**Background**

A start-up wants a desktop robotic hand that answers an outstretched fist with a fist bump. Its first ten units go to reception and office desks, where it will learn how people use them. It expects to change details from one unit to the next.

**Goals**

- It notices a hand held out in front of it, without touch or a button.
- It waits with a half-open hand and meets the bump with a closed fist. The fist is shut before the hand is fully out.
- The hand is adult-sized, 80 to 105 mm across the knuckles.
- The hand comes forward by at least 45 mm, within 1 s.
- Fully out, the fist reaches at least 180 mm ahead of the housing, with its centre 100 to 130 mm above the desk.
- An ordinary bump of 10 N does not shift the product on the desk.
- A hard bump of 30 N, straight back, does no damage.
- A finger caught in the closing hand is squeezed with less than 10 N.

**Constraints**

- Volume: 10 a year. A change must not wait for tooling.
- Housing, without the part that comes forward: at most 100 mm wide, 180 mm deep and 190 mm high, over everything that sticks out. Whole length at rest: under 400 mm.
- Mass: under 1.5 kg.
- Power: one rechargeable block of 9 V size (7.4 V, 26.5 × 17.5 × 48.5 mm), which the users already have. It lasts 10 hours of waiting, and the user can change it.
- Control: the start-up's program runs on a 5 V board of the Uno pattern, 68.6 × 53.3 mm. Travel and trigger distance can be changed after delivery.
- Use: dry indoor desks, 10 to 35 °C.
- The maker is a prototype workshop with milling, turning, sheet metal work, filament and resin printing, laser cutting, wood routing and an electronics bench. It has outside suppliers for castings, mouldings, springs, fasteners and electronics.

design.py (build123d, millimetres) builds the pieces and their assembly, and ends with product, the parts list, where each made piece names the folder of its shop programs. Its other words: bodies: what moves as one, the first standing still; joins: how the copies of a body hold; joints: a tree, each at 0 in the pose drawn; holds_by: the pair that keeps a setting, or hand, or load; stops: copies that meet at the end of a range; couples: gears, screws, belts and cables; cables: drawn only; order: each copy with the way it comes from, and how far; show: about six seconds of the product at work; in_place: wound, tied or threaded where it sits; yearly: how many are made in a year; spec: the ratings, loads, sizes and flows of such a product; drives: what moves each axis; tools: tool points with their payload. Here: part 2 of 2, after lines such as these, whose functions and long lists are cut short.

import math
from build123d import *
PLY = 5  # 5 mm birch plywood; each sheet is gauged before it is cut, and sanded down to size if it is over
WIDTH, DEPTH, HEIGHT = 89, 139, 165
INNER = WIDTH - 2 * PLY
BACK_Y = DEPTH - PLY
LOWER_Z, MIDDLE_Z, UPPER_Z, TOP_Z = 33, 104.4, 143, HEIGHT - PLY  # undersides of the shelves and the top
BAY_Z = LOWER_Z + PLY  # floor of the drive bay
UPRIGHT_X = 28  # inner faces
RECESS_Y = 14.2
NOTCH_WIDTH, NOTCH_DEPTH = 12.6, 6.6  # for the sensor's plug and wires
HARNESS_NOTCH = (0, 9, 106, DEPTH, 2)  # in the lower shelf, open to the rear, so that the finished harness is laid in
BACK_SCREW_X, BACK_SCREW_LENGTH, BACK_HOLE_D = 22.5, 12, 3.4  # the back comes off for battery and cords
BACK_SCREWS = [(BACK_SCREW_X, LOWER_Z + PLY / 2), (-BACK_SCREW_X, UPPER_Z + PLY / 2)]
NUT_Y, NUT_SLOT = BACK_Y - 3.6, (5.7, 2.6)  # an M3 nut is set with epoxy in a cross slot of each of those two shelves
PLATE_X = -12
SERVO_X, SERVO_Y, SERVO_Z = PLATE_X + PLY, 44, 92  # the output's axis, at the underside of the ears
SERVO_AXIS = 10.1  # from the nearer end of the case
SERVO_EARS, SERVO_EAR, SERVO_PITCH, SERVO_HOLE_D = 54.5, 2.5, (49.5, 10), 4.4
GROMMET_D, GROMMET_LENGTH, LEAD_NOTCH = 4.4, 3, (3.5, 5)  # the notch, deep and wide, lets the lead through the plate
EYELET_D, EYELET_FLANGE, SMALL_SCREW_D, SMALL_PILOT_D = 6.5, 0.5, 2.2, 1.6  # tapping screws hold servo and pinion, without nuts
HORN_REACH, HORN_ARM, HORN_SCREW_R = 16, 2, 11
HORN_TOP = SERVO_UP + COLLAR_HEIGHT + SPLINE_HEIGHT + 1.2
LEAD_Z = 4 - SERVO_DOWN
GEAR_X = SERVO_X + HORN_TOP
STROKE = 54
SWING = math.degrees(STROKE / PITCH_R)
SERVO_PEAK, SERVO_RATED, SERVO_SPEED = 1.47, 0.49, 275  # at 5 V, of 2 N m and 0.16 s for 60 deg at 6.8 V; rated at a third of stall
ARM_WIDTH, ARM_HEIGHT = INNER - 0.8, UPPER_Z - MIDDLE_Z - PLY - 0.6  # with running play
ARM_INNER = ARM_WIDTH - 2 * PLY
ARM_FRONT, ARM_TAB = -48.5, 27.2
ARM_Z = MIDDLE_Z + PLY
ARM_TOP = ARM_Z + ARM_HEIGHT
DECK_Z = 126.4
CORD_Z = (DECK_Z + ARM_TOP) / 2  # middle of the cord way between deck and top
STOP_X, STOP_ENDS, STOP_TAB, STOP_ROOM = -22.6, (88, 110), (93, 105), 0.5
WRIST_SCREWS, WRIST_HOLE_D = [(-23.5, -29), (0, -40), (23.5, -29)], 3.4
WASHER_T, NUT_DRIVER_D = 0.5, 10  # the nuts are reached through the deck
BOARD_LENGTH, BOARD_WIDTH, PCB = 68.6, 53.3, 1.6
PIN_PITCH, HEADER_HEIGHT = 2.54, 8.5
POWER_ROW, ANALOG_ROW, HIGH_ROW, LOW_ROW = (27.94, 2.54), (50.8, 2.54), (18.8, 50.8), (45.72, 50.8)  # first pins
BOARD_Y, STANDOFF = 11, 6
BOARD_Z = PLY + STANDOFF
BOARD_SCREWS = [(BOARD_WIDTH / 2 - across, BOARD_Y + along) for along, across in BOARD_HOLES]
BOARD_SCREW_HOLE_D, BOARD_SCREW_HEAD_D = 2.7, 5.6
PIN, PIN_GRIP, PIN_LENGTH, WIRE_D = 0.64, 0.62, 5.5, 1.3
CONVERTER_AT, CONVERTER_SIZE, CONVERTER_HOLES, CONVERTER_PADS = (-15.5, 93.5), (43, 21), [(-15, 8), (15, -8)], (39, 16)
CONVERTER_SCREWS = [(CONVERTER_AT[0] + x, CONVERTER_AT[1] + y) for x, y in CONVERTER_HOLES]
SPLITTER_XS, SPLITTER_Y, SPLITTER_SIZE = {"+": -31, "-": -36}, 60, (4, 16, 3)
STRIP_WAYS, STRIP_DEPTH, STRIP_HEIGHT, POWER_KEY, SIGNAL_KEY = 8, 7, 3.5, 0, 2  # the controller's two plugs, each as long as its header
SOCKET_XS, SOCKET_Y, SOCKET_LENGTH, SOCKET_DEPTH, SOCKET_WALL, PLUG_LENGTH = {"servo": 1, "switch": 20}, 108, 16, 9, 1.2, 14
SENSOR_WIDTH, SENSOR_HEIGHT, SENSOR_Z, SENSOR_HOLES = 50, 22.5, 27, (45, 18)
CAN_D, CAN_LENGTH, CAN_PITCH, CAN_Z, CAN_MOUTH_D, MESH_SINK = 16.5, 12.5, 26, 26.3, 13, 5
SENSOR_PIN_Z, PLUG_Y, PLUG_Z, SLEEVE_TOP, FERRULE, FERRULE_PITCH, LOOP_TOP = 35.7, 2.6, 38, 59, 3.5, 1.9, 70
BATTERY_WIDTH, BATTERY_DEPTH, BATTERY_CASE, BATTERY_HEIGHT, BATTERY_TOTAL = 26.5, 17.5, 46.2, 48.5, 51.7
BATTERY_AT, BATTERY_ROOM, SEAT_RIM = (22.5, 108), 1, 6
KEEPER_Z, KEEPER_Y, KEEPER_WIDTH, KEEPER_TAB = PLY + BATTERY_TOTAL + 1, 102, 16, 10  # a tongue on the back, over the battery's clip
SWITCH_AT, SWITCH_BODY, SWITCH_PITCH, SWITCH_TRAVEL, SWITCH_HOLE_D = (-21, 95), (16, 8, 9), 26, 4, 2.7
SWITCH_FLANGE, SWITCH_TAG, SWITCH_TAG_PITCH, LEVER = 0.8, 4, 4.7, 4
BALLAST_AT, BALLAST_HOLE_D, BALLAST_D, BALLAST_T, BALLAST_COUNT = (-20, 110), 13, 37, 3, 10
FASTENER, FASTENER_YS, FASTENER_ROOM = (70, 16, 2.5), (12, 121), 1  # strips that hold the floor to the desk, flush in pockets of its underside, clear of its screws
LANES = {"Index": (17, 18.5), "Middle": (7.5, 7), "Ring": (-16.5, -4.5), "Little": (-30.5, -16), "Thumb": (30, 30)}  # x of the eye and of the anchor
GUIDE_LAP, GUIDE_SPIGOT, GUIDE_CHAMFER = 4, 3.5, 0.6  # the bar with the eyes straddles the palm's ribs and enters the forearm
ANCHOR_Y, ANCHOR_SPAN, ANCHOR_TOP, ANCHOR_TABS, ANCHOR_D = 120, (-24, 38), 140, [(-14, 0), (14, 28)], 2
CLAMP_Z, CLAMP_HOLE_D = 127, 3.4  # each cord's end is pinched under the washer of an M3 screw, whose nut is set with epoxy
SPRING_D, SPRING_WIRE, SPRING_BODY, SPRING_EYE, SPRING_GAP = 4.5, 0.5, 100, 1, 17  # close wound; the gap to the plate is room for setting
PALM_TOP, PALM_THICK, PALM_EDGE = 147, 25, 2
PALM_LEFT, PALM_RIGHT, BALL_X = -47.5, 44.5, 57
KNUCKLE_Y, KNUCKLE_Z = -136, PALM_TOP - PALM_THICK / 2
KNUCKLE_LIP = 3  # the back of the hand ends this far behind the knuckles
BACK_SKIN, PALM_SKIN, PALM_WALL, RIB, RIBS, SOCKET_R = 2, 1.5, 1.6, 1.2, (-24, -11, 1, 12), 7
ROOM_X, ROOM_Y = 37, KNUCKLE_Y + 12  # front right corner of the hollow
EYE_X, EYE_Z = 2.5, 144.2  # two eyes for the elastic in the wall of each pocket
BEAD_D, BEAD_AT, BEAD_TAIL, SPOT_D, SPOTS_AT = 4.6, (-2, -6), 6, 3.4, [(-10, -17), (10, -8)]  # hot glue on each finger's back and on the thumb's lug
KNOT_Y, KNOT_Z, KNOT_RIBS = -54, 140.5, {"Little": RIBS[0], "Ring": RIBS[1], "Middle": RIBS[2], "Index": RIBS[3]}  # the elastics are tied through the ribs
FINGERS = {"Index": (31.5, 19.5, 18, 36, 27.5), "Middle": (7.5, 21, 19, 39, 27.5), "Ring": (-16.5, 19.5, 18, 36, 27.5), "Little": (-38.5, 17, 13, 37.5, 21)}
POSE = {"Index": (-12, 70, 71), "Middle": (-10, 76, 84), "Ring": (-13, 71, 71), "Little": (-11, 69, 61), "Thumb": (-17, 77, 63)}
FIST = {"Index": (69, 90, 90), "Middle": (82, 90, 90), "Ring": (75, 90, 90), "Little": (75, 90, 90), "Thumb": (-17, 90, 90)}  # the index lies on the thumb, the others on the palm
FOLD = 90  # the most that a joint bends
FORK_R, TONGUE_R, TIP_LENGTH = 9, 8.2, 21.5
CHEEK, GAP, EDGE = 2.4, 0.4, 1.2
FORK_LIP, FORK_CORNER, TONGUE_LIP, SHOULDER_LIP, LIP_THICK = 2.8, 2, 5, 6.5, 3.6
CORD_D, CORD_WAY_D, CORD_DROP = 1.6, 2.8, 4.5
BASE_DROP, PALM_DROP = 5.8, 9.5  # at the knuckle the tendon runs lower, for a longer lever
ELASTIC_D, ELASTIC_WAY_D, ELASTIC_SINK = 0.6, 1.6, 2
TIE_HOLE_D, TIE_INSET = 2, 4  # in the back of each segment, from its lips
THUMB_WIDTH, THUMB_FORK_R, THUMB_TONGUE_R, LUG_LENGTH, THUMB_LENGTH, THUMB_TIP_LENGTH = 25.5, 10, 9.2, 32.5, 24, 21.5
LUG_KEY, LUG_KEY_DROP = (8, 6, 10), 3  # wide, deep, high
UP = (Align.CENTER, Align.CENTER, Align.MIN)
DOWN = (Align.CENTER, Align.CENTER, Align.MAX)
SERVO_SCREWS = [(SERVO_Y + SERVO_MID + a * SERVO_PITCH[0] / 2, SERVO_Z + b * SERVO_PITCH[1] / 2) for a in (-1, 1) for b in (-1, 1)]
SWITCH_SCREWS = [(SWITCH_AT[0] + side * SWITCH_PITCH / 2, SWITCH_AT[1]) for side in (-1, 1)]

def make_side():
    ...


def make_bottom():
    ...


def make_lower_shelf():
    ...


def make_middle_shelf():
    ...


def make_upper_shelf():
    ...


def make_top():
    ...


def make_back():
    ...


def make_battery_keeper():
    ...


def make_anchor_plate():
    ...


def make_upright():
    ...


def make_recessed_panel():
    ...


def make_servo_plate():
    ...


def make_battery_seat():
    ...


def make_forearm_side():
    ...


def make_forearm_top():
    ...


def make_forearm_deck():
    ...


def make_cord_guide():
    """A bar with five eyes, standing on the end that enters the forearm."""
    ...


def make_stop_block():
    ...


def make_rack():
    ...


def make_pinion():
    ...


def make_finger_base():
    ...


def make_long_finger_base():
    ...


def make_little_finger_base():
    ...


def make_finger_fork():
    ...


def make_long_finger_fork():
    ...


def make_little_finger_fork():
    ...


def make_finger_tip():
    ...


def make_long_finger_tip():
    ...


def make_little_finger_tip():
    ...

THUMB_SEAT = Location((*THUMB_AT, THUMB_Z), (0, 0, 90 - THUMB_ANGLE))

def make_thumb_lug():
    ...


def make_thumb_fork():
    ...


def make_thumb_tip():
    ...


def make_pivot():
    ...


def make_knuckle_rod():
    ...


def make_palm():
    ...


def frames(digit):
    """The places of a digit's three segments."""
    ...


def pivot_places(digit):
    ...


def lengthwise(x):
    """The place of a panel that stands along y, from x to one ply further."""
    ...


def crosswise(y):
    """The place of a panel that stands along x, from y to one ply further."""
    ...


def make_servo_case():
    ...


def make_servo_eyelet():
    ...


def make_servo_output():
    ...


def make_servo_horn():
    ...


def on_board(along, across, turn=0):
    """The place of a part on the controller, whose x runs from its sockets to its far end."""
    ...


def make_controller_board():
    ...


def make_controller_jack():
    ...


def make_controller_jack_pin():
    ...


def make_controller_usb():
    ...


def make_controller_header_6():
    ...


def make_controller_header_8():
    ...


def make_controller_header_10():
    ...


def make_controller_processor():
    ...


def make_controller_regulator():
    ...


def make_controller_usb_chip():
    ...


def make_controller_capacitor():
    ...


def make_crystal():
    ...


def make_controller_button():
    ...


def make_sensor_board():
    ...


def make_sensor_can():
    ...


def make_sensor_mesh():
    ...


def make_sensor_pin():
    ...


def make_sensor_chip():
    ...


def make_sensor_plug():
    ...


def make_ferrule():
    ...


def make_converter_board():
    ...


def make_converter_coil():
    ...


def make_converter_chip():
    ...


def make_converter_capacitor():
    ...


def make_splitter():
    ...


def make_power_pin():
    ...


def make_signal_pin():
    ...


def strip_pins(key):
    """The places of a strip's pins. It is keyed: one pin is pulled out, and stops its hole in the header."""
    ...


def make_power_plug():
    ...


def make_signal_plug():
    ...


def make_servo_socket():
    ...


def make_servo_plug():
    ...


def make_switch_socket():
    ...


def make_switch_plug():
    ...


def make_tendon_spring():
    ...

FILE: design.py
def make_battery():
    with BuildPart() as battery:
        Box(BATTERY_WIDTH, BATTERY_DEPTH, BATTERY_CASE, align=UP)
        fillet(battery.edges().filter_by(Axis.Z), 2.2)
        chamfer(battery.faces().filter_by(Axis.Z).edges(), 0.5)
        with GridLocations(12.7, 0, 2, 1):
            Cylinder(2.9, BATTERY_HEIGHT, align=UP)
    return battery.part


def make_battery_clip():
    with BuildPart() as clip:
        with Locations((0, 0, BATTERY_CASE)):
            Box(26, 13, BATTERY_TOTAL - BATTERY_CASE, align=UP)
        fillet(clip.edges().filter_by(Axis.Z), 4)
        fillet(clip.edges().group_by(Axis.Z)[-1], 1.2)
        with GridLocations(12.7, 0, 2, 1):
            Cylinder(2.9, BATTERY_HEIGHT + 0.2, align=UP, mode=Mode.SUBTRACT)
    return clip.part


def make_switch_body():
    with BuildPart() as body:
        with BuildSketch():
            RectangleRounded(SWITCH_PITCH + 7, SWITCH_BODY[1], 1.5)
            with GridLocations(SWITCH_PITCH, 0, 2, 1):
                Circle(SWITCH_HOLE_D / 2, mode=Mode.SUBTRACT)
        extrude(amount=SWITCH_FLANGE)
        Box(*SWITCH_BODY, align=DOWN)
        with Locations((0, 0, -SWITCH_BODY[2])):
            with GridLocations(SWITCH_TAG_PITCH, 0, 3, 1):
                Box(0.5, 2.4, SWITCH_TAG, align=DOWN)
        with Locations((0, 0, SWITCH_FLANGE)):
            Box(LEVER + SWITCH_TRAVEL + 0.2, LEVER + 0.2, 3, align=DOWN, mode=Mode.SUBTRACT)
    return body.part


def make_switch_lever():
    with BuildPart() as lever:
        with Locations((-SWITCH_TRAVEL / 2, 0, SWITCH_FLANGE - 2.95)):
            Box(LEVER, LEVER, 7.5, align=UP)
        chamfer(lever.edges().group_by(Axis.Z)[-1], 0.4)
    return lever.part


def blob(diameter, tail=0):
    with BuildPart() as drop:
        with Locations((0, 0, 0.2 * diameter)):
            Sphere(diameter / 2)
        if tail:
            with Locations(Rot(0, 0, -30) * Rot(90, 0, 0)):
                Cone(0.38 * diameter, 0.12 * diameter, tail, align=UP)
        split(bisect_by=Plane.XY)
    return drop.part


def make_glue_bead():
    return blob(BEAD_D, BEAD_TAIL)


def make_glue_spot():
    return blob(SPOT_D)


def make_standoff():
    with BuildPart() as standoff:
        with BuildSketch():
            RegularPolygon(2.5, 6, major_radius=False)
            Circle(1.25, mode=Mode.SUBTRACT)
        extrude(amount=STANDOFF)
    return standoff.part


def screw(d, length, head_d, head_height, dome, key=0):
    """A pan, button or cap screw with a hexagon socket of that key, or a cross recess."""
    with BuildPart() as part:
        Cylinder(head_d / 2, head_height, align=UP)
        fillet(part.edges().sort_by(Axis.Z)[-1], dome)
        Cylinder(d / 2, length, align=DOWN)
        chamfer(part.edges().sort_by(Axis.Z)[0], 0.12 * d)
        with BuildSketch(Plane.XY.offset(head_height)):
            if key:
                RegularPolygon(key / 2, 6, major_radius=False)
            else:
                Rectangle(0.9 * d, 0.22 * d)
                Rectangle(0.22 * d, 0.9 * d)
        extrude(amount=-0.6 * head_height, mode=Mode.SUBTRACT)
    return part.part


def make_wrist_screw():
    return screw(3, 16, 5.7, 1.65, 1.4, key=2)


def make_back_screw():
    return screw(3, BACK_SCREW_LENGTH, 5.7, 1.65, 1.4, key=2)


def make_clamp_screw():
    return screw(3, 10, 5.7, 1.65, 1.4, key=2)


def make_horn_screw():
    return screw(3, 6, 5.6, 2.4, 1.2)


def make_pinion_screw():
    return screw(SMALL_SCREW_D, 9.5, 4.2, 1.8, 0.8)


def make_servo_screw():
    return make_pinion_screw()


def make_board_screw():
    return screw(2.5, 4, 4.5, 2.5, 0.25, key=2)


def make_switch_screw():
    return screw(2.5, 10, 5, 2.1, 1.1)


def make_standoff_screw():
    with BuildPart() as part:
        Cone(1.25, BOARD_SCREW_HEAD_D / 2, BOARD_SCREW_HEAD_D / 2 - 1.25, align=DOWN)
        Cylinder(1.25, 8, align=DOWN)
        with BuildSketch():
            RegularPolygon(0.75, 6, major_radius=False)
        extrude(amount=-1.1, mode=Mode.SUBTRACT)
    return part.part


def hexagon(flats, height, bore=0):
    with BuildPart() as part:
        Cylinder(0.58 * flats, height, align=UP)
        chamfer(part.edges().filter_by(GeomType.CIRCLE), 0.07 * flats)
        with BuildSketch():
            RegularPolygon(flats / 2, 6, major_radius=False)
            if bore:
                Circle(bore / 2, mode=Mode.SUBTRACT)
        extrude(amount=height, mode=Mode.INTERSECT)
    return part.part


def lock_nut(flats, height, total, bore):
    with BuildPart() as nut:
        add(hexagon(flats, height))
        Cylinder(0.47 * flats, total, align=UP)
        fillet(nut.edges().sort_by(Axis.Z)[-1], 0.1 * flats)
        Cylinder(bore / 2, total, align=UP, mode=Mode.SUBTRACT)
    return nut.part


def make_wrist_nut():
    return lock_nut(5.5, 2.4, 4, 3)


def make_back_nut():
    return hexagon(5.5, 2.4, 3)


def make_clamp_nut():
    return make_back_nut()


def make_switch_nut():
    return hexagon(5, 2, 2.5)


def make_ballast_nut():
    return hexagon(18, 10.8, 12)


def make_ballast_bolt():
    with BuildPart() as bolt:
        add(hexagon(18, 7.5))
        Cylinder(6, 50, align=DOWN)
        chamfer(bolt.edges().sort_by(Axis.Z)[0], 0.6)
    return bolt.part


def washer(bore, outside, thickness):
    with BuildPart() as part:
        Cylinder(outside / 2, thickness, align=UP)
        Hole(bore / 2)
    return part.part


def make_wrist_washer():
    return washer(3.2, 7, WASHER_T)


def make_clamp_washer():
    return make_wrist_washer()


def make_ballast_washer():
    return washer(BALLAST_HOLE_D, BALLAST_D, BALLAST_T)


def make_fastener_strip():
    with BuildPart() as strip:  # both halves, pressed together
        Box(*FASTENER, align=UP)
    return strip.part


def facing(x, y, z, way):
    """A place whose z axis points that way."""
    return Plane((x, y, z), z_dir=way).location


RIGHT, LEFT, FRONT, REAR, ABOVE, BELOW = (1, 0, 0), (-1, 0, 0), (0, -1, 0), (0, 1, 0), (0, 0, 1), (0, 0, -1)
SERVO = Plane((SERVO_X, SERVO_Y, SERVO_Z), x_dir=FRONT, z_dir=RIGHT).location
SENSOR = Plane.XZ.location * Pos(0, SENSOR_Z, 0)
SWITCH = Plane((SWITCH_AT[0], DEPTH, SWITCH_AT[1]), x_dir=RIGHT, z_dir=REAR).location
BATTERY = Location((*BATTERY_AT, PLY), (0, 0, -90))
CONVERTER = Pos(*CONVERTER_AT, BOARD_Z + PCB)
SPLITTERS = {pole: Pos(x, SPLITTER_Y, PLY + SPLITTER_SIZE[2] / 2) for pole, x in SPLITTER_XS.items()}
POWER_PLUG, SIGNAL_PLUG = [on_board(along + (STRIP_WAYS - 1) * PIN_PITCH / 2, across, turn) * Pos(0, 0, HEADER_HEIGHT) for (along, across), turn in ((POWER_ROW, 0), (LOW_ROW, 180))]
SOCKETS = {lead: Plane((x, SOCKET_Y, MIDDLE_Z - PIN_PITCH / 2 - SOCKET_WALL), x_dir=RIGHT, z_dir=REAR).location for lead, x in SOCKET_XS.items()}
GUIDE = Plane((0, ARM_FRONT + GUIDE_SPIGOT, CORD_Z), x_dir=RIGHT, z_dir=FRONT).location
RUNS = {digit: Vector(eye - anchor, ARM_FRONT + GUIDE_SPIGOT - ANCHOR_Y, 0).normalized() for digit, (eye, anchor) in LANES.items()}  # from anchor to eye
SPRINGS = {digit: Plane(Vector(LANES[digit][1], ANCHOR_Y, CORD_Z) + run * SPRING_GAP, x_dir=ABOVE, z_dir=run).location for digit, run in RUNS.items()}
BALLAST_LEVELS = [LOWER_Z - BALLAST_T, *[BAY_Z + k * BALLAST_T for k in range(BALLAST_COUNT - 1)]]

if __name__ == "__main__":
    side, arm_side, rack, pinion, pivot = make_side(), make_forearm_side(), make_rack(), make_pinion(), make_pivot()
    base, fork, tip = make_finger_base(), make_finger_fork(), make_finger_tip()
    header_8, capacitor, crystal, can, mesh = make_controller_header_8(), make_controller_capacitor(), make_crystal(), make_sensor_can(), make_sensor_mesh()
    sensor_pin, sensor_chip, ferrule, splitter, bead = make_sensor_pin(), make_sensor_chip(), make_ferrule(), make_splitter(), make_glue_bead()
    wrist_screw, wrist_washer, wrist_nut, servo_screw, eyelet = make_wrist_screw(), make_wrist_washer(), make_wrist_nut(), make_servo_screw(), make_servo_eyelet()
    pinion_screw, standoff, standoff_screw, board_screw = make_pinion_screw(), make_standoff(), make_standoff_screw(), make_board_screw()
    switch_screw, switch_nut, ballast_washer, glue_spot = make_switch_screw(), make_switch_nut(), make_ballast_washer(), make_glue_spot()
    upright, back_screw, back_nut, reservoir = make_upright(), make_back_screw(), make_back_nut(), make_converter_capacitor()
    spring, clamp_screw, clamp_washer, clamp_nut = make_tendon_spring(), make_clamp_screw(), make_clamp_washer(), make_clamp_nut()
    power_pin, signal_pin, fastener_strip = make_power_pin(), make_signal_pin(), make_fastener_strip()
    assembly = Compound(children=[
        *[lengthwise(x) * side for x in (-WIDTH / 2, INNER / 2)],  # Side
        Location() * make_bottom(),  # Bottom-1
        Pos(0, 0, LOWER_Z) * make_lower_shelf(),  # Lower shelf-1
        Pos(0, 0, MIDDLE_Z) * make_middle_shelf(),  # Middle shelf-1
        Pos(0, 0, UPPER_Z) * make_upper_shelf(),  # Upper shelf-1
        Pos(0, 0, TOP_Z) * make_top(),  # Top-1
        crosswise(BACK_Y) * make_back(),  # Back-1
        *[facing(x, DEPTH, z, REAR) * back_screw for x, z in BACK_SCREWS],  # Back screw
        *[Plane((x, NUT_Y, z), x_dir=ABOVE, z_dir=FRONT).location * back_nut for x, z in BACK_SCREWS],  # Back nut
        *[lengthwise(x) * upright for x in (-UPRIGHT_X - PLY, UPRIGHT_X)],  # Upright
        crosswise(RECESS_Y) * make_recessed_panel(),  # Recessed panel-1
        lengthwise(PLATE_X) * make_servo_plate(),  # Servo plate-1
        Pos(0, 0, PLY) * make_battery_seat(),  # Battery seat-1
        Pos(0, 0, KEEPER_Z) * make_battery_keeper(),  # Battery keeper-1
        SERVO * make_servo_case(),  # Servo case-1
        SERVO * make_servo_output(),  # Servo output-1
        SERVO * make_servo_horn(),  # Servo horn-1
        SERVO * Pos(0, 0, HORN_TOP) * make_horn_screw(),  # Horn screw-1
        *[facing(SERVO_X + SERVO_EAR, y, z, RIGHT) * eyelet for y, z in SERVO_SCREWS],  # Servo eyelet
        *[facing(SERVO_X + SERVO_EAR + EYELET_FLANGE, y, z, RIGHT) * servo_screw for y, z in SERVO_SCREWS],  # Servo screw
        *[SERVO * Pos(0, 0, HORN_TOP + k * PLY) * pinion for k in (0, 1)],  # Pinion
        *[SERVO * Rot(0, 0, 90 * k) * facing(HORN_SCREW_R, 0, HORN_TOP - HORN_ARM, BELOW) * pinion_screw for k in range(4)],  # Pinion screw
        *[lengthwise(GEAR_X + k * PLY) * rack for k in (0, 1)],  # Rack
        lengthwise(STOP_X) * make_stop_block(),  # Stop block-1
        *[lengthwise(x) * arm_side for x in (-ARM_WIDTH / 2, ARM_INNER / 2)],  # Forearm side
        Pos(0, 0, ARM_TOP - PLY) * make_forearm_top(),  # Forearm top-1
        Pos(0, 0, DECK_Z) * make_forearm_deck(),  # Forearm deck-1
        GUIDE * make_cord_guide(),  # Cord guide-1
        *[place * spring for place in SPRINGS.values()],  # Tendon spring
        crosswise(ANCHOR_Y) * make_anchor_plate(),  # Anchor plate-1
        *[facing(x, ANCHOR_Y + PLY, CLAMP_Z, REAR) * clamp_washer for _, x in LANES.values()],  # Clamp washer
        *[facing(x, ANCHOR_Y + PLY + WASHER_T, CLAMP_Z, REAR) * clamp_screw for _, x in LANES.values()],  # Clamp screw
        *[facing(x, ANCHOR_Y, CLAMP_Z, FRONT) * clamp_nut for _, x in LANES.values()],  # Clamp nut
        Location() * make_palm(),  # Palm-1
        *[Pos(x, y, PALM_TOP) * wrist_screw for x, y in WRIST_SCREWS],  # Wrist screw
        *[facing(x, y, ARM_TOP - PLY, BELOW) * wrist_washer for x, y in WRIST_SCREWS],  # Wrist washer
        *[facing(x, y, ARM_TOP - PLY - WASHER_T, BELOW) * wrist_nut for x, y in WRIST_SCREWS],  # Wrist nut
        facing(PALM_LEFT, KNUCKLE_Y, KNUCKLE_Z, RIGHT) * make_knuckle_rod(),  # Knuckle rod-1
        *[frames(finger)[0] * base for finger in ("Index", "Ring")],  # Finger base
        *[frames(finger)[1] * fork for finger in ("Index", "Ring")],  # Finger fork
        *[frames(finger)[2] * tip for finger in ("Index", "Ring")],  # Finger tip
        frames("Middle")[0] * make_long_finger_base(),  # Long finger base-1
        frames("Middle")[1] * make_long_finger_fork(),  # Long finger fork-1
        frames("Middle")[2] * make_long_finger_tip(),  # Long finger tip-1
        frames("Little")[0] * make_little_finger_base(),  # Little finger base-1
        frames("Little")[1] * make_little_finger_fork(),  # Little finger fork-1
        frames("Little")[2] * make_little_finger_tip(),  # Little finger tip-1
        frames("Thumb")[0] * make_thumb_lug(),  # Thumb lug-1
        frames("Thumb")[1] * make_thumb_fork(),  # Thumb fork-1
        frames("Thumb")[2] * make_thumb_tip(),  # Thumb tip-1
        *[place * pivot for digit in POSE for place in pivot_places(digit)],  # Pivot
        *[frames(finger)[0] * Pos(*BEAD_AT, TONGUE_R) * bead for finger in FINGERS],  # Glue bead
        *[frames("Thumb")[0] * Pos(*at, THUMB_TONGUE_R) * glue_spot for at in SPOTS_AT],  # Glue spot
        on_board(0, 0) * make_controller_board(),  # Controller board-1
        on_board(-1.8, 7.6) * make_controller_jack(),  # Controller jack-1
        on_board(7.7, 7.6) * Location((0, 0, 6.5), (0, -90, 0)) * make_controller_jack_pin(),  # Controller jack pin-1
        on_board(-6.3, 38.1) * make_controller_usb(),  # Controller USB socket-1
        on_board(*ANALOG_ROW) * make_controller_header_6(),  # Controller header 6-1
        *[on_board(*row) * header_8 for row in (POWER_ROW, LOW_ROW)],  # Controller header 8
        on_board(*HIGH_ROW) * make_controller_header_10(),  # Controller header 10-1
        on_board(46.4, 16.4) * make_controller_processor(),  # Controller processor-1
        on_board(7.5, 17.5, 90) * make_controller_regulator(),  # Controller regulator-1
        on_board(20, 34.5) * make_controller_usb_chip(),  # Controller USB chip-1
        *[on_board(along, 9) * capacitor for along in (17.5, 24.5)],  # Controller capacitor
        on_board(19, 26) * crystal,  # Controller crystal-1
        on_board(6.5, 49) * make_controller_button(),  # Controller button-1
        CONVERTER * make_converter_board(),  # Converter board-1
        CONVERTER * Pos(0, -3, 0) * make_converter_coil(),  # Converter coil-1
        CONVERTER * Pos(0, 6.5, 0) * make_converter_chip(),  # Converter chip-1
        *[CONVERTER * Pos(s * 13, 0, 0) * reservoir for s in (-1, 1)],  # Converter capacitor
        *[Pos(x, y, PLY) * standoff for x, y in BOARD_SCREWS + CONVERTER_SCREWS],  # Standoff
        *[facing(x, y, 0, BELOW) * standoff_screw for x, y in BOARD_SCREWS + CONVERTER_SCREWS],  # Standoff screw
        *[Pos(x, y, BOARD_Z + PCB) * board_screw for x, y in BOARD_SCREWS + CONVERTER_SCREWS],  # Board screw
        *[place * splitter for place in SPLITTERS.values()],  # Splitter
        POWER_PLUG * make_power_plug(),  # Power plug-1
        *[POWER_PLUG * place * power_pin for place in strip_pins(POWER_KEY)],  # Power pin
        SIGNAL_PLUG * make_signal_plug(),  # Signal plug-1
        *[SIGNAL_PLUG * place * signal_pin for place in strip_pins(SIGNAL_KEY)],  # Signal pin
        SOCKETS["servo"] * make_servo_socket(),  # Servo socket-1
        SOCKETS["servo"] * Pos(0, 0, -SOCKET_DEPTH) * make_servo_plug(),  # Servo plug-1
        SOCKETS["switch"] * make_switch_socket(),  # Switch socket-1
        SOCKETS["switch"] * Pos(0, 0, -SOCKET_DEPTH) * make_switch_plug(),  # Switch plug-1
        SENSOR * make_sensor_board(),  # Sensor board-1
        *[facing(s * CAN_PITCH / 2, -PCB, CAN_Z, FRONT) * can for s in (-1, 1)],  # Sensor can
        *[facing(s * CAN_PITCH / 2, MESH_SINK + 0.5 - PCB - CAN_LENGTH, CAN_Z, FRONT) * mesh for s in (-1, 1)],  # Sensor mesh
        *[Pos(k * PIN_PITCH, 0, SENSOR_PIN_Z) * sensor_pin for k in (-1, 0, 1)],  # Sensor pin
        *[SENSOR * Location((s * CAN_PITCH / 2, -3, 0), (180, 0, 0)) * sensor_chip for s in (-1, 1)],  # Sensor chip
        Pos(0, PLUG_Y, PLUG_Z) * make_sensor_plug(),  # Sensor plug-1
        *[Pos(k * FERRULE_PITCH, PLUG_Y, SLEEVE_TOP) * ferrule for k in (-1, 0)],  # Yellow ferrule
        Pos(FERRULE_PITCH, PLUG_Y, SLEEVE_TOP) * ferrule,  # Green ferrule-1
        BATTERY * make_battery(),  # Battery-1
        BATTERY * make_battery_clip(),  # Battery clip-1
        SWITCH * make_switch_body(),  # Switch body-1
        SWITCH * make_switch_lever(),  # Switch lever-1
        *[facing(x, DEPTH + SWITCH_FLANGE, z, REAR) * switch_screw for x, z in SWITCH_SCREWS],  # Switch screw
        *[facing(x, BACK_Y, z, FRONT) * switch_nut for x, z in SWITCH_SCREWS],  # Switch nut
        *[Pos(*BALLAST_AT, z) * ballast_washer for z in BALLAST_LEVELS],  # Ballast washer
        facing(*BALLAST_AT, BALLAST_LEVELS[0], BELOW) * make_ballast_bolt(),  # Ballast bolt-1
        Pos(*BALLAST_AT, BALLAST_LEVELS[-1] + BALLAST_T) * make_ballast_nut(),  # Ballast nut-1
        *[Pos(0, y, 0) * fastener_strip for y in FASTENER_YS],  # Fastener strip
    ])


def copies(name, count, first=1):
    return [f"{name}-{k}" for k in range(first, first + count)]


def spot(place, x=0, y=0, z=0):
    return tuple((place * Pos(x, y, z)).position)


def heading(place, way):
    return tuple((place * Pos(way)).position - place.position)


SEGMENTS = {
    "Index": ("Finger base-1", "Finger fork-1", "Finger tip-1"),
    "Middle": ("Long finger base-1", "Long finger fork-1", "Long finger tip-1"),
    "Ring": ("Finger base-2", "Finger fork-2", "Finger tip-2"),
    "Little": ("Little finger base-1", "Little finger fork-1", "Little finger tip-1"),
    "Thumb": ("Thumb lug-1", "Thumb fork-1", "Thumb tip-1"),
}
PIVOTS = {digit: copies("Pivot", 4, 4 * k + 1) for k, digit in enumerate(POSE)}


def links(digit):
    """The bodies of a digit's three segments; the thumb's lug is fast to the palm."""
    return ["forearm" if digit == "Thumb" else f"{digit.lower()} base", f"{digit.lower()} fork", f"{digit.lower()} tip"]


def digit_joints(digit):
    """Each joint of a digit with the couple by which its tendon bends it as the arm advances."""
    names = (None, "root", "end") if digit == "Thumb" else ("knuckle", "middle", "end")
    bodies = ["forearm", *links(digit)]
    for k, (name, frame) in enumerate(zip(names, frames(digit))):
        if name:
            posed, name = POSE[digit][k], f"{digit.lower()} {name}"
            opened = -posed if k == 1 else 0  # knuckle and end joint rest on their stops; the one between them straightens
            joint = {"name": name, "type": "hinge", "on": bodies[k], "moves": bodies[k + 1], "at": spot(frame), "axis": heading(frame, RIGHT), "range": [opened, FOLD - posed]}
            yield joint, {"follows": name, "drive": "slide", "ratio": (FIST[digit][k] - posed) / STROKE, "cable": True}


def sizes(digit):
    """Lengths of a digit's segments, and the radii of its fork and its tongues."""
    if digit == "Thumb":
        return (LUG_LENGTH, THUMB_LENGTH, THUMB_TIP_LENGTH), THUMB_FORK_R, THUMB_TONGUE_R
    return (*FINGERS[digit][3:], TIP_LENGTH), FORK_R, TONGUE_R


def through(digit, stations):
    """Points (segment, y, z) of a cord that runs along a digit toward the wrist."""
    return [[links(digit)[k], spot(frames(digit)[k], 0, y, z), heading(frames(digit)[k], REAR)] for k, y, z in stations]


def taut(start, end, bodies=("forearm", "forearm")):
    """The two points of a straight run."""
    way = tuple((Vector(end) - Vector(start)).normalized())
    return [[body, at, way] for body, at in zip(bodies, (start, end))]


def hitch(digit, z, way):
    """A cord's end, passed through the spring's eye at z and tied back on itself."""
    place, half = SPRINGS[digit], SPRING_D / 2
    turns = [((0, 4 * half), (0, -1)), ((0.8 * half, half), (0, -1)), ((0, 0.4 * half), (-1, 0)), ((-0.8 * half, half), (0, 1)), ((-0.4 * half, 3 * half), (0.3, 1))]
    return [["tower", spot(place, 0, y, z + way * out), heading(place, (0, dy, way * dz))] for (y, out), (dy, dz) in turns]


def tendon(digit):
    """From the knot in the tip under the joints, through the palm and its eye at the wrist, to the front eye of its spring."""
    (first, second, third), _, radius = sizes(digit)
    wall, web, eye = radius + 1, radius + GAP, LANES[digit][0]
    points = through(digit, [(k, y, -CORD_DROP) for k, y in ((2, 2 - third), (2, -wall), (1, web - second), (1, -web))])
    if digit == "Thumb":
        points += through(digit, [(0, y, -CORD_DROP) for y in (wall - first, LUG_KEY[1])])
        mouth = spot(frames(digit)[0], 1.5, LUG_KEY[1] + 4, 1.5 - CORD_DROP)
    else:
        points += through(digit, [(0, y, -BASE_DROP) for y in (wall - first, -wall)])
        points += [["forearm", (FINGERS[digit][0], KNUCKLE_Y + web, KNUCKLE_Z - PALM_DROP), REAR]]
        mouth = (FINGERS[digit][0], ROOM_Y, KNUCKLE_Z - PALM_DROP)
    points += taut(mouth, (eye, ARM_FRONT - GUIDE_LAP, CORD_Z))
    points += [["forearm", (eye, ARM_FRONT + GUIDE_SPIGOT, CORD_Z), tuple(-RUNS[digit])], *hitch(digit, SPRING_BODY + SPRING_EYE, 1)]
    return {"d": CORD_D, "finish": "red plastic", "through": points}


def tendon_end(digit):
    """From under the washer of its clamp, through the anchor plate, to the spring's rear eye."""
    x, rear = LANES[digit][1], ANCHOR_Y + PLY
    points = [((x + 2, rear + CORD_D / 2, CLAMP_Z + 3), ABOVE), ((x + 1, rear + CORD_D, CORD_Z - 2), ABOVE), ((x, rear, CORD_Z), FRONT), ((x, ANCHOR_Y, CORD_Z), FRONT)]
    return {"d": CORD_D, "finish": "red plastic", "through": [*[["tower", *point] for point in points], *hitch(digit, -SPRING_EYE, -1)]}


def elastic(digit):
    """One across each joint, from tie hole to tie hole; a knuckle's runs from under its glue bead through the eye to a knot in the palm."""
    (first, second, _), fork_radius, radius = sizes(digit)
    low, high, places, bodies = radius + ELASTIC_D / 2, fork_radius + ELASTIC_D / 2, frames(digit), links(digit)
    cords = []
    for ends in (((2, 0, -TONGUE_LIP, low), (1, -second, FORK_LIP, high)), ((1, 0, -FORK_LIP, high), (0, -first, TONGUE_LIP, low))):
        ties = through(digit, [(k, axis + lip + math.copysign(TIE_INSET, lip), z) for k, axis, lip, z in ends])
        lips = [spot(places[k], 0, axis + lip, z) for k, axis, lip, z in ends]
        cords.append([ties[0], *taut(*lips, [bodies[k] for k, *_ in ends]), ties[1]])
    if digit != "Thumb":
        x, rib = FINGERS[digit][0] - EYE_X, KNOT_RIBS[digit]
        bead = [bodies[0], spot(places[0], BEAD_AT[0], BEAD_AT[1] + BEAD_D / 2, radius + 1), heading(places[0], REAR)]
        inside = taut((x, ROOM_Y, EYE_Z), (rib + math.copysign(RIB, x - rib), KNOT_Y, KNOT_Z))
        cords.append([bead, ["forearm", (x, KNUCKLE_Y + KNUCKLE_LIP, EYE_Z), REAR], *inside])
    return [{"d": ELASTIC_D, "finish": "clear", "through": points} for points in cords]


def wire(colour, *points):
    return {"d": WIRE_D, "finish": f"{colour} plastic", "through": [["tower", at, way] for at, way in points]}


def pad(side, pole):
    """A solder pad of the converter: side 1 is its input, -1 its output."""
    return spot(CONVERTER, side * CONVERTER_PADS[0] / 2, (-1 if pole == "+" else 1) * CONVERTER_PADS[1] / 2)


def splice(pole, end, side):
    """Where a wire enters a splitter: at its front (-1) or rear (1) end, left (-1) or right (1)."""
    return spot(SPLITTERS[pole], side * 0.8, end * SPLITTER_SIZE[1] / 2)

def strip_pin(plug, k):
    return spot(plug, (k - (STRIP_WAYS - 1) / 2) * PIN_PITCH, STRIP_DEPTH - PIN_PITCH / 2, STRIP_HEIGHT / 2)


def socket_pin(lead, k):
    return spot(SOCKETS[lead], k * PIN_PITCH, 0, -SOCKET_LENGTH)


def plug_pin(lead, k):
    return spot(SOCKETS[lead], k * PIN_PITCH, 0, PLUG_LENGTH - SOCKET_DEPTH)


def sensor_wire(colour, k, *start):
    """Forward under the shelf, up through the notch, and over into the plug."""
    x, y = k * FERRULE_PITCH, NOTCH_DEPTH - 1.2
    rise = [((x, y + 6, LOWER_Z - 6), FRONT), ((x, y, LOWER_Z), ABOVE), ((x, y, BAY_Z + 8), ABOVE), ((x - 5.5, PLUG_Y + 5.5, LOOP_TOP - 6), ABOVE)]
    fall = [((x - 2.75, PLUG_Y + 2.75, LOOP_TOP - 2), (1, -1, 0)), ((x, PLUG_Y, LOOP_TOP - 6), BELOW), ((x, PLUG_Y, SLEEVE_TOP), BELOW)]
    return wire(colour, *start, *rise, *fall)


def servo_feed(colour, k, *start):
    """Up through the lower shelf's rear notch to the servo's socket."""
    x, (at_x, at_y, at_z) = HARNESS_NOTCH[0] + 2.7 + 1.5 * k, socket_pin("servo", k)
    rise = [((x, 112, LOWER_Z), ABOVE), ((x, 112, BAY_Z + 4), ABOVE), ((at_x, at_y - 6, at_z - 14), ABOVE), ((at_x, at_y - 6, at_z - 6), ABOVE)]
    return wire(colour, *start, *rise, ((at_x, at_y, at_z), REAR))


def servo_lead(colour, k):
    """From the grommet back under the case, left of the plate, and round into its plug."""
    start, (x, y, z), lane = spot(SERVO, SERVO_AXIS + GROMMET_LENGTH - 0.5, k * WIRE_D, LEAD_Z), plug_pin("servo", k), -18 + k * WIRE_D
    under = [((-24.5, 26, start[2]), RIGHT), ((lane, 26, 84), BELOW), ((lane, 35, 75), REAR), ((lane, 80, 77), REAR), ((lane + 11, 103, 85), (0.5, 1, 0.25))]
    return wire(colour, (start, FRONT), *under, ((x, y + 6, z - 12), REAR), ((x, y + 12, z - 6), ABOVE), ((x, y + 6, z), FRONT), ((x, y, z), FRONT))


def switch_lead(tag, k):
    """120 mm long, in a loop over the battery keeper: the back is drawn off 50 mm before it is unplugged."""
    x, y, z = plug_pin("switch", k)
    start, out = spot(SWITCH, tag * SWITCH_TAG_PITCH, 0, -SWITCH_BODY[2] - SWITCH_TAG), 3 * k
    loop = [((-13, 117 + out, 94), RIGHT), ((6, 117 + out, 94), RIGHT), ((12, 122 + out, 80), BELOW), ((22, 125 + out, 69), RIGHT), ((33, 127 + out, 84), ABOVE), ((27, 127 + out, z - 2), LEFT)]
    return wire("red", (start, FRONT), *loop, ((x, y + 5, z), FRONT), ((x, y, z), FRONT))


def clip_lead(side):
    return spot(BATTERY, 13, 1.2 * side, BATTERY_CASE + 3), FRONT


def made(material, finish, *names):
    return {name: {"folder": name.lower().replace(" ", "_"), "material": material, "finish": finish} for name in names}


def unit(bought, *parts):
    return {name: {"bought": bought, "material": material, "finish": finish, "grams": grams} for name, material, finish, grams in parts}


def glued(copy, *others):
    return [[copy, other, "glue"] for other in others]


def put(names, way=None, travel=30):
    return {"put": [names] if isinstance(names, str) else names, **({"from": way, "travel": travel} if way else {})}


def digit_steps(digit):
    first, fork, tip = SEGMENTS[digit]
    places, across = frames(digit), heading(frames(digit)[0], RIGHT)
    steps = [put(fork), put(first, heading(places[0], REAR)), put(tip, heading(places[1], FRONT))]
    return {"group": digit, "steps": steps + [put(PIVOTS[digit][0::2], [-a for a in across], 10), put(PIVOTS[digit][1::2], across, 10)]}


CONTROLLER = ["Controller board-1", "Controller jack-1", "Controller jack pin-1", "Controller USB socket-1", "Controller header 6-1", *copies("Controller header 8", 2),
              "Controller header 10-1", "Controller processor-1", "Controller regulator-1", "Controller USB chip-1", *copies("Controller capacitor", 2),
              "Controller crystal-1", "Controller button-1"]
SENSOR_PARTS = ["Sensor board-1", *copies("Sensor can", 2), *copies("Sensor mesh", 2), *copies("Sensor pin", 3), *copies("Sensor chip", 2)]
PLUG_PARTS = ["Sensor plug-1", *copies("Yellow ferrule", 2), "Green ferrule-1"]
STRIPS = [[f"{name} plug-1", *copies(f"{name} pin", STRIP_WAYS - 1)] for name in ("Power", "Signal")]
GLUED_SHELVES = ["Bottom-1", "Lower shelf-1", "Middle shelf-1", "Top-1"]
UPRIGHTS = copies("Upright", 2)
CONVERTER_PARTS = ["Converter board-1", "Converter coil-1", "Converter chip-1", *copies("Converter capacitor", 2)]
SERVO_UNIT = "hobby servo standard 60 g, digital, metal gears, 180 deg, 2 N m at 6.8 V; at 5 V 1.9 A stalled"
DIGIT_JOINTS = [pair for digit in POSE for pair in digit_joints(digit)]

product = {
    "name": "Desktop robotic fist bump hand",
    "yearly": 10,
    "pieces": {
        **made("plywood", "plywood", "Side", "Bottom", "Lower shelf", "Middle shelf", "Upper shelf", "Top", "Back", "Upright", "Recessed panel",
               "Servo plate", "Anchor plate", "Battery seat", "Battery keeper", "Pinion", "Rack", "Stop block", "Forearm side", "Forearm top", "Forearm deck"),
        **made("PLA", "black plastic", "Palm", "Finger base", "Finger fork", "Finger tip", "Long finger base", "Long finger fork", "Long finger tip",
               "Little finger base", "Little finger fork", "Little finger tip", "Thumb lug", "Thumb fork", "Thumb tip", "Pivot", "Cord guide"),
        **made("stainless steel 304", "stainless steel", "Knuckle rod"),
        **unit(SERVO_UNIT, ("Servo case", "PA6-GF30", "black plastic", 58.8), ("Servo horn", "acetal (POM)", "red plastic", 2)),
        "Servo output": {"bought": SERVO_UNIT, "material": "brass", "finish": "brass", "grams": 1.2,
                         "threads": [{"male": False, "d": 3, "pitch": 0.5, "from": [0, 0, HORN_TOP - 1.2], "to": [0, 0, HORN_TOP - 7.2]}]},
        **unit("microcontroller board, Uno R3 pattern, 5 V 50 mA",
               ("Controller board", "FR4", "#17688f plastic", 11), ("Controller jack", "PBT-GF30", "black plastic", 1.3), ("Controller jack pin", "brass", "nickel", 0.2),
               ("Controller USB socket", "steel", "nickel", 3.5), ("Controller header 6", "PBT-GF30", "black plastic", 0.6), ("Controller header 8", "PBT-GF30", "black plastic", 0.8),
               ("Controller header 10", "PBT-GF30", "black plastic", 1), ("Controller processor", "epoxy", "black plastic", 3.6), ("Controller regulator", "epoxy", "black plastic", 0.1),
               ("Controller USB chip", "epoxy", "black plastic", 0.1), ("Controller capacitor", "aluminium", "aluminium", 0.3), ("Controller crystal", "steel", "nickel", 0.5),
               ("Controller button", "steel", "nickel", 0.3)),
        **unit("ultrasonic range sensor, 40 kHz, three pins, 5 V 15 mA",
               ("Sensor board", "FR4", "white plastic", 3.4), ("Sensor can", "aluminium", "aluminium", 2), ("Sensor mesh", "steel", "dark grey paint", 0.1),
               ("Sensor pin", "brass", "nickel", 0.05), ("Sensor chip", "epoxy", "black plastic", 0.15)),
        **unit("three-way jumper socket 2.54 mm, in heat-shrink sleeve, 3 A",
               ("Sensor plug", "PA6", "black plastic", 0.8), ("Yellow ferrule", "PVC", "yellow plastic", 0.02), ("Green ferrule", "PVC", "green plastic", 0.02)),
        **unit("synchronous step-down converter module, 5.5 to 24 V in, 5 V 3 A out, 470 uF",
               ("Converter board", "FR4", "green plastic", 3.4), ("Converter coil", "ferrite", "dark grey paint", 3), ("Converter chip", "epoxy", "black plastic", 0.1),
               ("Converter capacitor", "aluminium", "aluminium", 0.8)),
        **unit("solder splice in heat-shrink sleeve, 4 x 16, 5 A", ("Splitter", "PVC", "black plastic", 0.4)),
        **unit("pin header 1x8, 2.54 mm pitch, angled, in heat-shrink sleeve, 3 A", ("Power plug", "PA6", "black plastic", 0.5), ("Power pin", "brass", "nickel", 0.04)),
        **unit("pin header 1x8, 2.54 mm pitch, angled, sleeved, 3 A", ("Signal plug", "PA6", "black plastic", 0.5), ("Signal pin", "brass", "nickel", 0.04)),
        **unit("three-way servo plug, keyed, 2.54 mm, 3 A", ("Servo plug", "PA6", "black plastic", 0.4)),
        **unit("three-way servo lead socket, keyed, 2.54 mm, 3 A", ("Servo socket", "PA6", "black plastic", 0.8)),
        **unit("two-way lead plug, keyed, 2.54 mm, 3 A", ("Switch plug", "PA6", "red plastic", 0.3)),
        **unit("two-way lead socket, keyed, 2.54 mm, 3 A", ("Switch socket", "PA6", "red plastic", 0.6)),
        **unit("9 V block battery, rechargeable lithium-ion, 7.4 V 0.6 Ah, 2 A, with protection circuit and thermistor, and snap connector",
               ("Battery", "plastic case with cells", "grey paint", 30), ("Battery clip", "PVC", "black plastic", 2.4)),
        **unit("slide switch SPDT, panel flange, 4 mm travel, 30 V 3 A", ("Switch body", "zinc steel", "zinc steel", 3), ("Switch lever", "acetal (POM)", "black plastic", 0.2)),
        **unit("hot-melt glue, clear", ("Glue bead", "TPE", "#aab0cc plastic", 0.04), ("Glue spot", "TPE", "#7d82a0 plastic", 0.015)),  # EVA
        **unit("extension spring 0.5 x 4.5, 200 close coils, two eyes, 1.5 N initial tension, 0.05 N/mm", ("Tendon spring", "spring steel", "zinc steel", 3.9)),
        **unit("servo mounting eyelet, flanged, 4.3 x 2.4, brass", ("Servo eyelet", "brass", "brass", 0.3)),
        **unit("large or penny washer ISO7093 M12, 37 x 3, zinc steel", ("Ballast washer", "mild steel", "zinc steel", 22.2)),
        **unit("hook-and-loop tape, self-adhesive, both halves, 16 wide, 2.5 thick closed, 5 N/cm2 in shear, 3 N/cm2 in pull", ("Fastener strip", "PA6", "black plastic", 1)),
        "Standoff": {"bought": "hexagon standoff M2.5 x 6, female-female, 5 across flats, brass", "material": "brass", "finish": "brass", "grams": 0.91,
                     "threads": [{"male": False, "d": 2.5, "pitch": 0.45, "from": [0, 0, z], "to": [0, 0, STANDOFF / 2]} for z in (0, STANDOFF)]},
        "Standoff screw": {"bought": "ISO10642 M2.5x8"},
        "Board screw": {"bought": "ISO4762 M2.5x4"},
        "Servo screw": {"bought": "TAPPING 2.2x9.5"},
        "Clamp screw": {"bought": "ISO7380 M3x10", "finish": "stainless steel"},
        "Clamp nut": {"bought": "ISO4032 M3"},
        "Clamp washer": {"bought": "ISO7089 M3"},
        "Horn screw": {"bought": "ISO7045 M3x6"},
        "Pinion screw": {"bought": "TAPPING 2.2x9.5"},
        "Wrist screw": {"bought": "ISO7380 M3x16", "finish": "stainless steel"},
        "Wrist washer": {"bought": "ISO7089 M3"},
        "Wrist nut": {"bought": "ISO10511 M3"},
        "Back screw": {"bought": "ISO7380 M3x12", "finish": "stainless steel"},
        "Back nut": {"bought": "ISO4032 M3"},
        "Switch screw": {"bought": "ISO7045 M2.5x10"},
        "Switch nut": {"bought": "ISO4032 M2.5"},
        "Ballast bolt": {"bought": "ISO4017 M12x50"},
        "Ballast nut": {"bought": "ISO4032 M12"},
    },
    "bodies": {
        "tower": ["Side-1"],
        "pinion": ["Servo output-1", "Servo horn-1", "Horn screw-1", *copies("Pinion", 2), *copies("Pinion screw", 4)],
        "forearm": [*copies("Forearm side", 2), "Forearm top-1", "Forearm deck-1", *copies("Rack", 2), "Stop block-1", "Cord guide-1", "Palm-1", "Thumb lug-1", "Knuckle rod-1",
                    *copies("Wrist screw", 3), *copies("Wrist washer", 3), *copies("Wrist nut", 3), *copies("Glue spot", 2)],
        **{links(finger)[0]: [SEGMENTS[finger][0], bead] for finger, bead in zip(FINGERS, copies("Glue bead", 4))},
        **{links(digit)[1]: [SEGMENTS[digit][1], *PIVOTS[digit]] for digit in POSE},
        **{links(digit)[2]: [SEGMENTS[digit][2]] for digit in POSE},
        "switch lever": ["Switch lever-1"],
    },
    "joins": [
        # Wood glue on wood, cyanoacrylate on PLA, epoxy on the nuts of back and clamps. The right side, the sensor and the knuckle rod are only tacked. With the right side off,
        # the upper shelf, which sits dry in its slots, slides out, and the forearm lifts out of its track.
        *glued("Side-1", *GLUED_SHELVES), *glued("Side-2", *GLUED_SHELVES),
        *glued("Lower shelf-1", *UPRIGHTS, "Recessed panel-1", "Servo plate-1", "Sensor board-1", "Back nut-1"), *glued("Upper shelf-1", "Back nut-2"),
        *glued("Middle shelf-1", "Anchor plate-1", "Servo socket-1", "Switch socket-1"), *glued("Anchor plate-1", *copies("Clamp nut", 5)), *glued("Back-1", "Battery keeper-1"),
        *glued("Middle shelf-1", *UPRIGHTS, "Recessed panel-1", "Servo plate-1"), *glued("Recessed panel-1", *UPRIGHTS, "Servo plate-1"),
        *glued("Bottom-1", "Battery seat-1", *copies("Splitter", 2), *copies("Fastener strip", 2)), *glued("Pinion-1", "Pinion-2"), *glued("Rack-1", "Rack-2"),
        *glued("Forearm deck-1", *copies("Forearm side", 2), *copies("Rack", 2), "Stop block-1"), *glued("Forearm top-1", *copies("Forearm side", 2)),
        *glued("Palm-1", "Thumb lug-1", "Knuckle rod-1", "Cord guide-1"), *glued("Thumb lug-1", *copies("Glue spot", 2)),
        *[[SEGMENTS[finger][0], bead, "glue"] for finger, bead in zip(FINGERS, copies("Glue bead", 4))],
        *[join for digit in POSE for join in glued(SEGMENTS[digit][1], *PIVOTS[digit])],
        # The plugs are held by spring contacts, and pull out by hand
        *[[pin, socket, "press"] for (_, *pins), socket in zip(STRIPS, copies("Controller header 8", 2)) for pin in pins],
        ["Servo plug-1", "Servo socket-1", "press"], ["Switch plug-1", "Switch socket-1", "press"],
        *[["Sensor plug-1", pin, "press"] for pin in copies("Sensor pin", 3)],
        *[["Controller board-1", part, "solder"] for part in CONTROLLER[1:] if "jack pin" not in part],
        *[["Sensor board-1", part, "solder"] for part in SENSOR_PARTS[1:] if "mesh" not in part],
        *[["Converter board-1", part, "solder"] for part in CONVERTER_PARTS[1:]],
        # The jack's pin and the cans' meshes come fixed in their housings
        ["Controller jack-1", "Controller jack pin-1", "glue"],
        *[[can, mesh, "glue"] for can, mesh in zip(copies("Sensor can", 2), copies("Sensor mesh", 2))],
        ["Battery-1", "Bottom-1", "rests"],
    ],
    "joints": [
        {"name": "servo", "type": "hinge", "on": "tower", "moves": "pinion", "at": spot(SERVO), "axis": RIGHT, "range": [0, SWING]},
        {"name": "slide", "type": "slide", "on": "tower", "moves": "forearm", "at": [0, 0, (ARM_Z + ARM_TOP) / 2], "axis": FRONT, "range": [0, STROKE]},
        *[joint for joint, _ in DIGIT_JOINTS],
        {"name": "switch", "type": "slide", "on": "tower", "moves": "switch lever", "at": spot(SWITCH), "axis": RIGHT, "range": [0, SWITCH_TRAVEL], "holds_by": ["Switch lever-1", "Switch body-1"]},
    ],
    "stops": [{"joint": "slide", "at": end, "between": ["Stop block-1", "Middle shelf-1"]} for end in (0, STROKE)]
    + [{"joint": f"{finger.lower()} knuckle", "at": 0, "between": [SEGMENTS[finger][0], "Palm-1"]} for finger in FINGERS]
    + [{"joint": f"{digit.lower()} end", "at": 0, "between": [tip, fork]} for digit, (_, fork, tip) in SEGMENTS.items()],
    # One tendon bends all joints of a digit. The fist is shut after about two thirds of the stroke, and goes on shut as the springs stretch.
    "couples": [{"follows": "slide", "drive": "servo", "ratio": STROKE / SWING, "between": ["Rack-1", "Pinion-1"]}, *[couple for _, couple in DIGIT_JOINTS]],
    "drives": [{"joint": "servo", "by": ["Servo case-1", "Servo output-1"], "rated": SERVO_RATED, "peak": SERVO_PEAK, "speed": SERVO_SPEED, "brake": False}],
    "tools": [{"on": "Palm-1", "at": [0, KNUCKLE_Y - PALM_THICK / 2, KNUCKLE_Z], "payload_kg": 0}],  # the bump lands on the bent fingers, just ahead
    # Battery rail, 7 to 8.4 V: from the block through the switch's plug and the slide switch (3 A, the only stop) to the converter;
    # 54 mA waiting, with the processor asleep between soundings (11 hours a charge), 0.55 A at the stroke's end, 1.7 A with the servo stalled, when 0.35 ohm still leave 6.4 V.
    # 5 V rail, 3 A with 470 uF: from the converter through the two splitters to servo, controller and sensor; 2 A at the most.
    # Servo, with its own driver and potentiometer: 0.6 A at the stroke's end, 1.9 A stalled; red and black from the splitters,
    # yellow pulses from D6, all through its keyed plug. Controller: 50 mA at its 5V and GND pins; its own regulator and VIN are not used.
    # Range sensor: 15 mA; purple and white from the splitters, blue trigger and echo on D7. All wires are 22 AWG, good for 3 A.
    # Cords: each tendon, of waxed red braid, is tied to a spring, which a short cord holds to its clamp on the tower. The first 20 mm of
    # draw shut a finger (6 the thumb), with 2 to 2.5 N; the spring takes the rest of the stroke, up to 3.2 N (thumb 3.9), and 5 mm of
    # error in a cord changes that by 0.25 N. The springs are drawn closed, as they lie at rest
    # Setting, from the back with the arm in: draw each cord until its digit has its rest curl, and tighten the clamp.
    # The clear elastics are tied at 1.4 N on the knuckles (1.8 in the fist), 0.5 N on the middle joints and the thumb's root, and 0.9 N
    # on the end joints, which so return to their ledges first.
    "cables": [
        *[cord for digit in POSE for cord in (tendon(digit), tendon_end(digit), *elastic(digit))],
        wire("red", clip_lead(1), ((23.7, 88, 61), ABOVE), ((24, 102, 72), REAR), ((24, 112, 81), ABOVE), ((23, 102, 90), FRONT), ((21.3, 86, 96), ABOVE), (socket_pin("switch", 0.5), REAR)),
        switch_lead(0, 0.5),
        switch_lead(-1, -0.5),
        wire("red", (socket_pin("switch", -0.5), FRONT), ((17, 86, 95), BELOW), ((9, 96, 62), (-0.2, 0.4, -1)), ((6.2, 108, BAY_Z + 2), BELOW), ((6.2, 108, LOWER_Z - 1), BELOW),
             ((5, 96, 23), FRONT), ((4, 85.5, 16), BELOW), (pad(1, "+"), BELOW)),
        wire("black", clip_lead(-1), ((19, 87, 61), ABOVE), ((15, 101, 77), REAR), ((9.5, 114, 64), BELOW), ((7.6, 111, BAY_Z + 2), BELOW), ((7.6, 111, LOWER_Z - 3), BELOW), (pad(1, "-"), BELOW)),
        wire("red", (pad(-1, "+"), ABOVE), ((-34.5, 81, 17.2), FRONT), ((-33, 76.5, 12), BELOW), ((-31.8, 71, 6.5), FRONT), (splice("+", 1, -1), FRONT)),
        wire("black", (pad(-1, "-"), ABOVE), ((-36.5, 96, 18.5), FRONT), ((-37.5, 82, 18.5), FRONT), ((-37.3, 76.5, 12.5), BELOW), ((-36.8, 71, 6.5), FRONT), (splice("-", 1, -1), FRONT)),
        wire("red", (splice("+", -1, 1), FRONT), ((-30.2, 46, 13), ABOVE), ((-30.2, 46, 19), ABOVE), ((-23, 46.5, 26), RIGHT), (strip_pin(POWER_PLUG, 4), RIGHT)),
        wire("black", (splice("-", -1, 1), FRONT), ((-35.2, 47, 12), ABOVE), ((-35, 48, 19), ABOVE), ((-26, 50, 27), RIGHT), (strip_pin(POWER_PLUG, 5), RIGHT)),
        servo_feed("black", -1, (splice("-", 1, 1), REAR), ((-35.2, 78, 6.5), REAR), ((-20, 96, 7.5), (1, 1, 0)), ((-4, 108, 9), (1, 0.8, 0.4))),
        servo_feed("red", 0, (splice("+", 1, 1), REAR), ((-20, 90, 7.5), (0.8, 1, 0)), ((-2, 107, 8.5), (1, 0.9, 0.4))),
        servo_feed("yellow", 1, (strip_pin(SIGNAL_PLUG, 6), RIGHT), ((-10, 68, 24), REAR), ((2, 103, 25), REAR)),
        *[servo_lead(colour, k) for k, colour in enumerate(("black", "red", "yellow"), -1)],
        sensor_wire("blue", -1, (strip_pin(SIGNAL_PLUG, 7), RIGHT), ((-11, 50, 29), FRONT), ((-10, 32, 30.5), (0.2, -1, 0))),
        sensor_wire("purple", 0, (splice("+", -1, -1), FRONT), ((-31.8, 43, 6.5), FRONT), ((-31.8, 35, 15), ABOVE), ((-21, 31, 27), RIGHT), ((-5, 24, 27), (0.6, -1, 0))),
        sensor_wire("white", 1, (splice("-", -1, -1), FRONT), ((-36.8, 45, 6.5), FRONT), ((-36.8, 38, 15), ABOVE), ((-22, 35, 27.5), RIGHT), ((-3, 26, 27), (0.6, -1, 0))),
    ],
    # The harness is soldered and plugged to the controller on the open floor; its sockets and the battery clip rise through the rear notch.
    # The sensor goes on last, as it covers the USB socket: travel and trigger distance are loaded before that, with the switch off.
    # The hand is strung on the bench, and a wire through the anchor plate draws each spring's cord back. The order lists solid pieces only
    "order": [
        {"group": "gear", "steps": [put("Pinion-2"), put("Pinion-1", LEFT), put("Servo horn-1", LEFT), put(copies("Pinion screw", 4), LEFT)]},
        {"group": "drive", "steps": [
            put("Servo plate-1"), put(["Servo case-1", "Servo output-1"], RIGHT, 40), put(copies("Servo eyelet", 4), RIGHT), put(copies("Servo screw", 4), RIGHT),
            put("@gear", RIGHT), put("Horn screw-1", RIGHT), put("Recessed panel-1", FRONT), put("Upright-1", LEFT), put("Upright-2", RIGHT)]},
        {"group": "core", "steps": [
            put("Lower shelf-1"), put("Back nut-1", ABOVE, 10),
            put("Ballast washer-1", BELOW), put("Ballast bolt-1", BELOW, 60), *[put(name, ABOVE, 50) for name in copies("Ballast washer", BALLAST_COUNT - 1, 2)],
            put("Ballast nut-1", ABOVE), put("@drive", ABOVE, 60), put("Middle shelf-1", ABOVE),
            put("Anchor plate-1", ABOVE), put(copies("Clamp nut", 5), FRONT), put(copies("Clamp washer", 5), REAR), put(copies("Clamp screw", 5), REAR)]},
        {"group": "upper shelf", "steps": [put("Upper shelf-1"), put("Back nut-2", ABOVE, 10)]},
        {"group": "floor", "steps": [
            put("Bottom-1"), put("Battery seat-1", ABOVE), put(copies("Standoff", 6), ABOVE), put(copies("Standoff screw", 6), BELOW),
            put(CONTROLLER, ABOVE), put(CONVERTER_PARTS, ABOVE), put(copies("Board screw", 6), ABOVE),
            put(copies("Splitter", 2), ABOVE), *[put(strip, ABOVE) for strip in STRIPS]]},
        {"group": "arm", "steps": [
            put("Forearm deck-1"), put("Rack-1", BELOW), put("Rack-2", BELOW), put("Stop block-1", BELOW),
            put("Forearm side-1", LEFT), put("Forearm top-1", ABOVE), put("Forearm side-2", RIGHT)]},
        {"group": "back", "steps": [
            put("Back-1"), put("Battery keeper-1", FRONT), put(["Switch body-1", "Switch lever-1"], REAR), put(copies("Switch screw", 2), REAR), put(copies("Switch nut", 2), FRONT)]},
        *[digit_steps(digit) for digit in POSE],
        {"group": "hand", "steps": [
            put("Palm-1"), *[put(f"@{finger}", FRONT, 40) for finger in FINGERS], put("Knuckle rod-1", LEFT, 100),
            put("@Thumb", heading(THUMB_SEAT, FRONT), 40), {"put": [*copies("Glue bead", 4), *copies("Glue spot", 2)], "in_place": "poured"}, put("Cord guide-1", REAR, 40)]},
        put("Side-1"), put("@floor", RIGHT, 100), put("@core", RIGHT, 100), put("@arm", ABOVE, 70),
        put(["Servo socket-1", "Switch socket-1"], REAR, 50), put("Servo plug-1", REAR, 45),
        put("@upper shelf", RIGHT, 100), put("Top-1", ABOVE), put("Side-2", RIGHT),
        *[put(spring, tuple(run), 160) for spring, run in zip(copies("Tendon spring", 5), RUNS.values())],
        put("@hand", FRONT, 50), put(copies("Wrist screw", 3), ABOVE), put(copies("Wrist washer", 3), BELOW), put(copies("Wrist nut", 3), BELOW),
        {"put": ["Battery-1", "Battery clip-1"], "path": [[0, 0, BAY_Z - PLY + 4], [0, 50, 0]]},
        put("Switch plug-1", REAR, 45), put("@back", REAR, 40), put(copies("Back screw", 2), REAR),
        put(copies("Fastener strip", 2), BELOW), put(SENSOR_PARTS, FRONT), *[put(part, ABOVE, 10) for part in PLUG_PARTS],
    ],
    "show": [
        {"move": {"servo": SWING}, "seconds": 1}, {"move": {"servo": SWING}, "seconds": 0.8}, {"move": {"servo": 0}, "seconds": 1.2},
        {"move": {"servo": SWING}, "seconds": 0.8}, {"move": {"servo": SWING}, "seconds": 0.8}, {"move": {"servo": 0}, "seconds": 1.4},
    ],
    "spec": {
        "grams": 1200,
        "size": [None, None, HEIGHT],
        "volts": 7.4,  # the rechargeable 9 V block's two cells
        "run_hours": 10,
        "loads": [{"on": "Palm-1", "newtons": 30, "way": REAR}],  # a hard bump; without its strips the tower would slide back from about 5 N
        "work": [{"drive": "servo", "by": "motor", "out": "slide", "travel": STROKE, "newtons": 19, "rated": 1000 * SERVO_RATED}],
    },
}
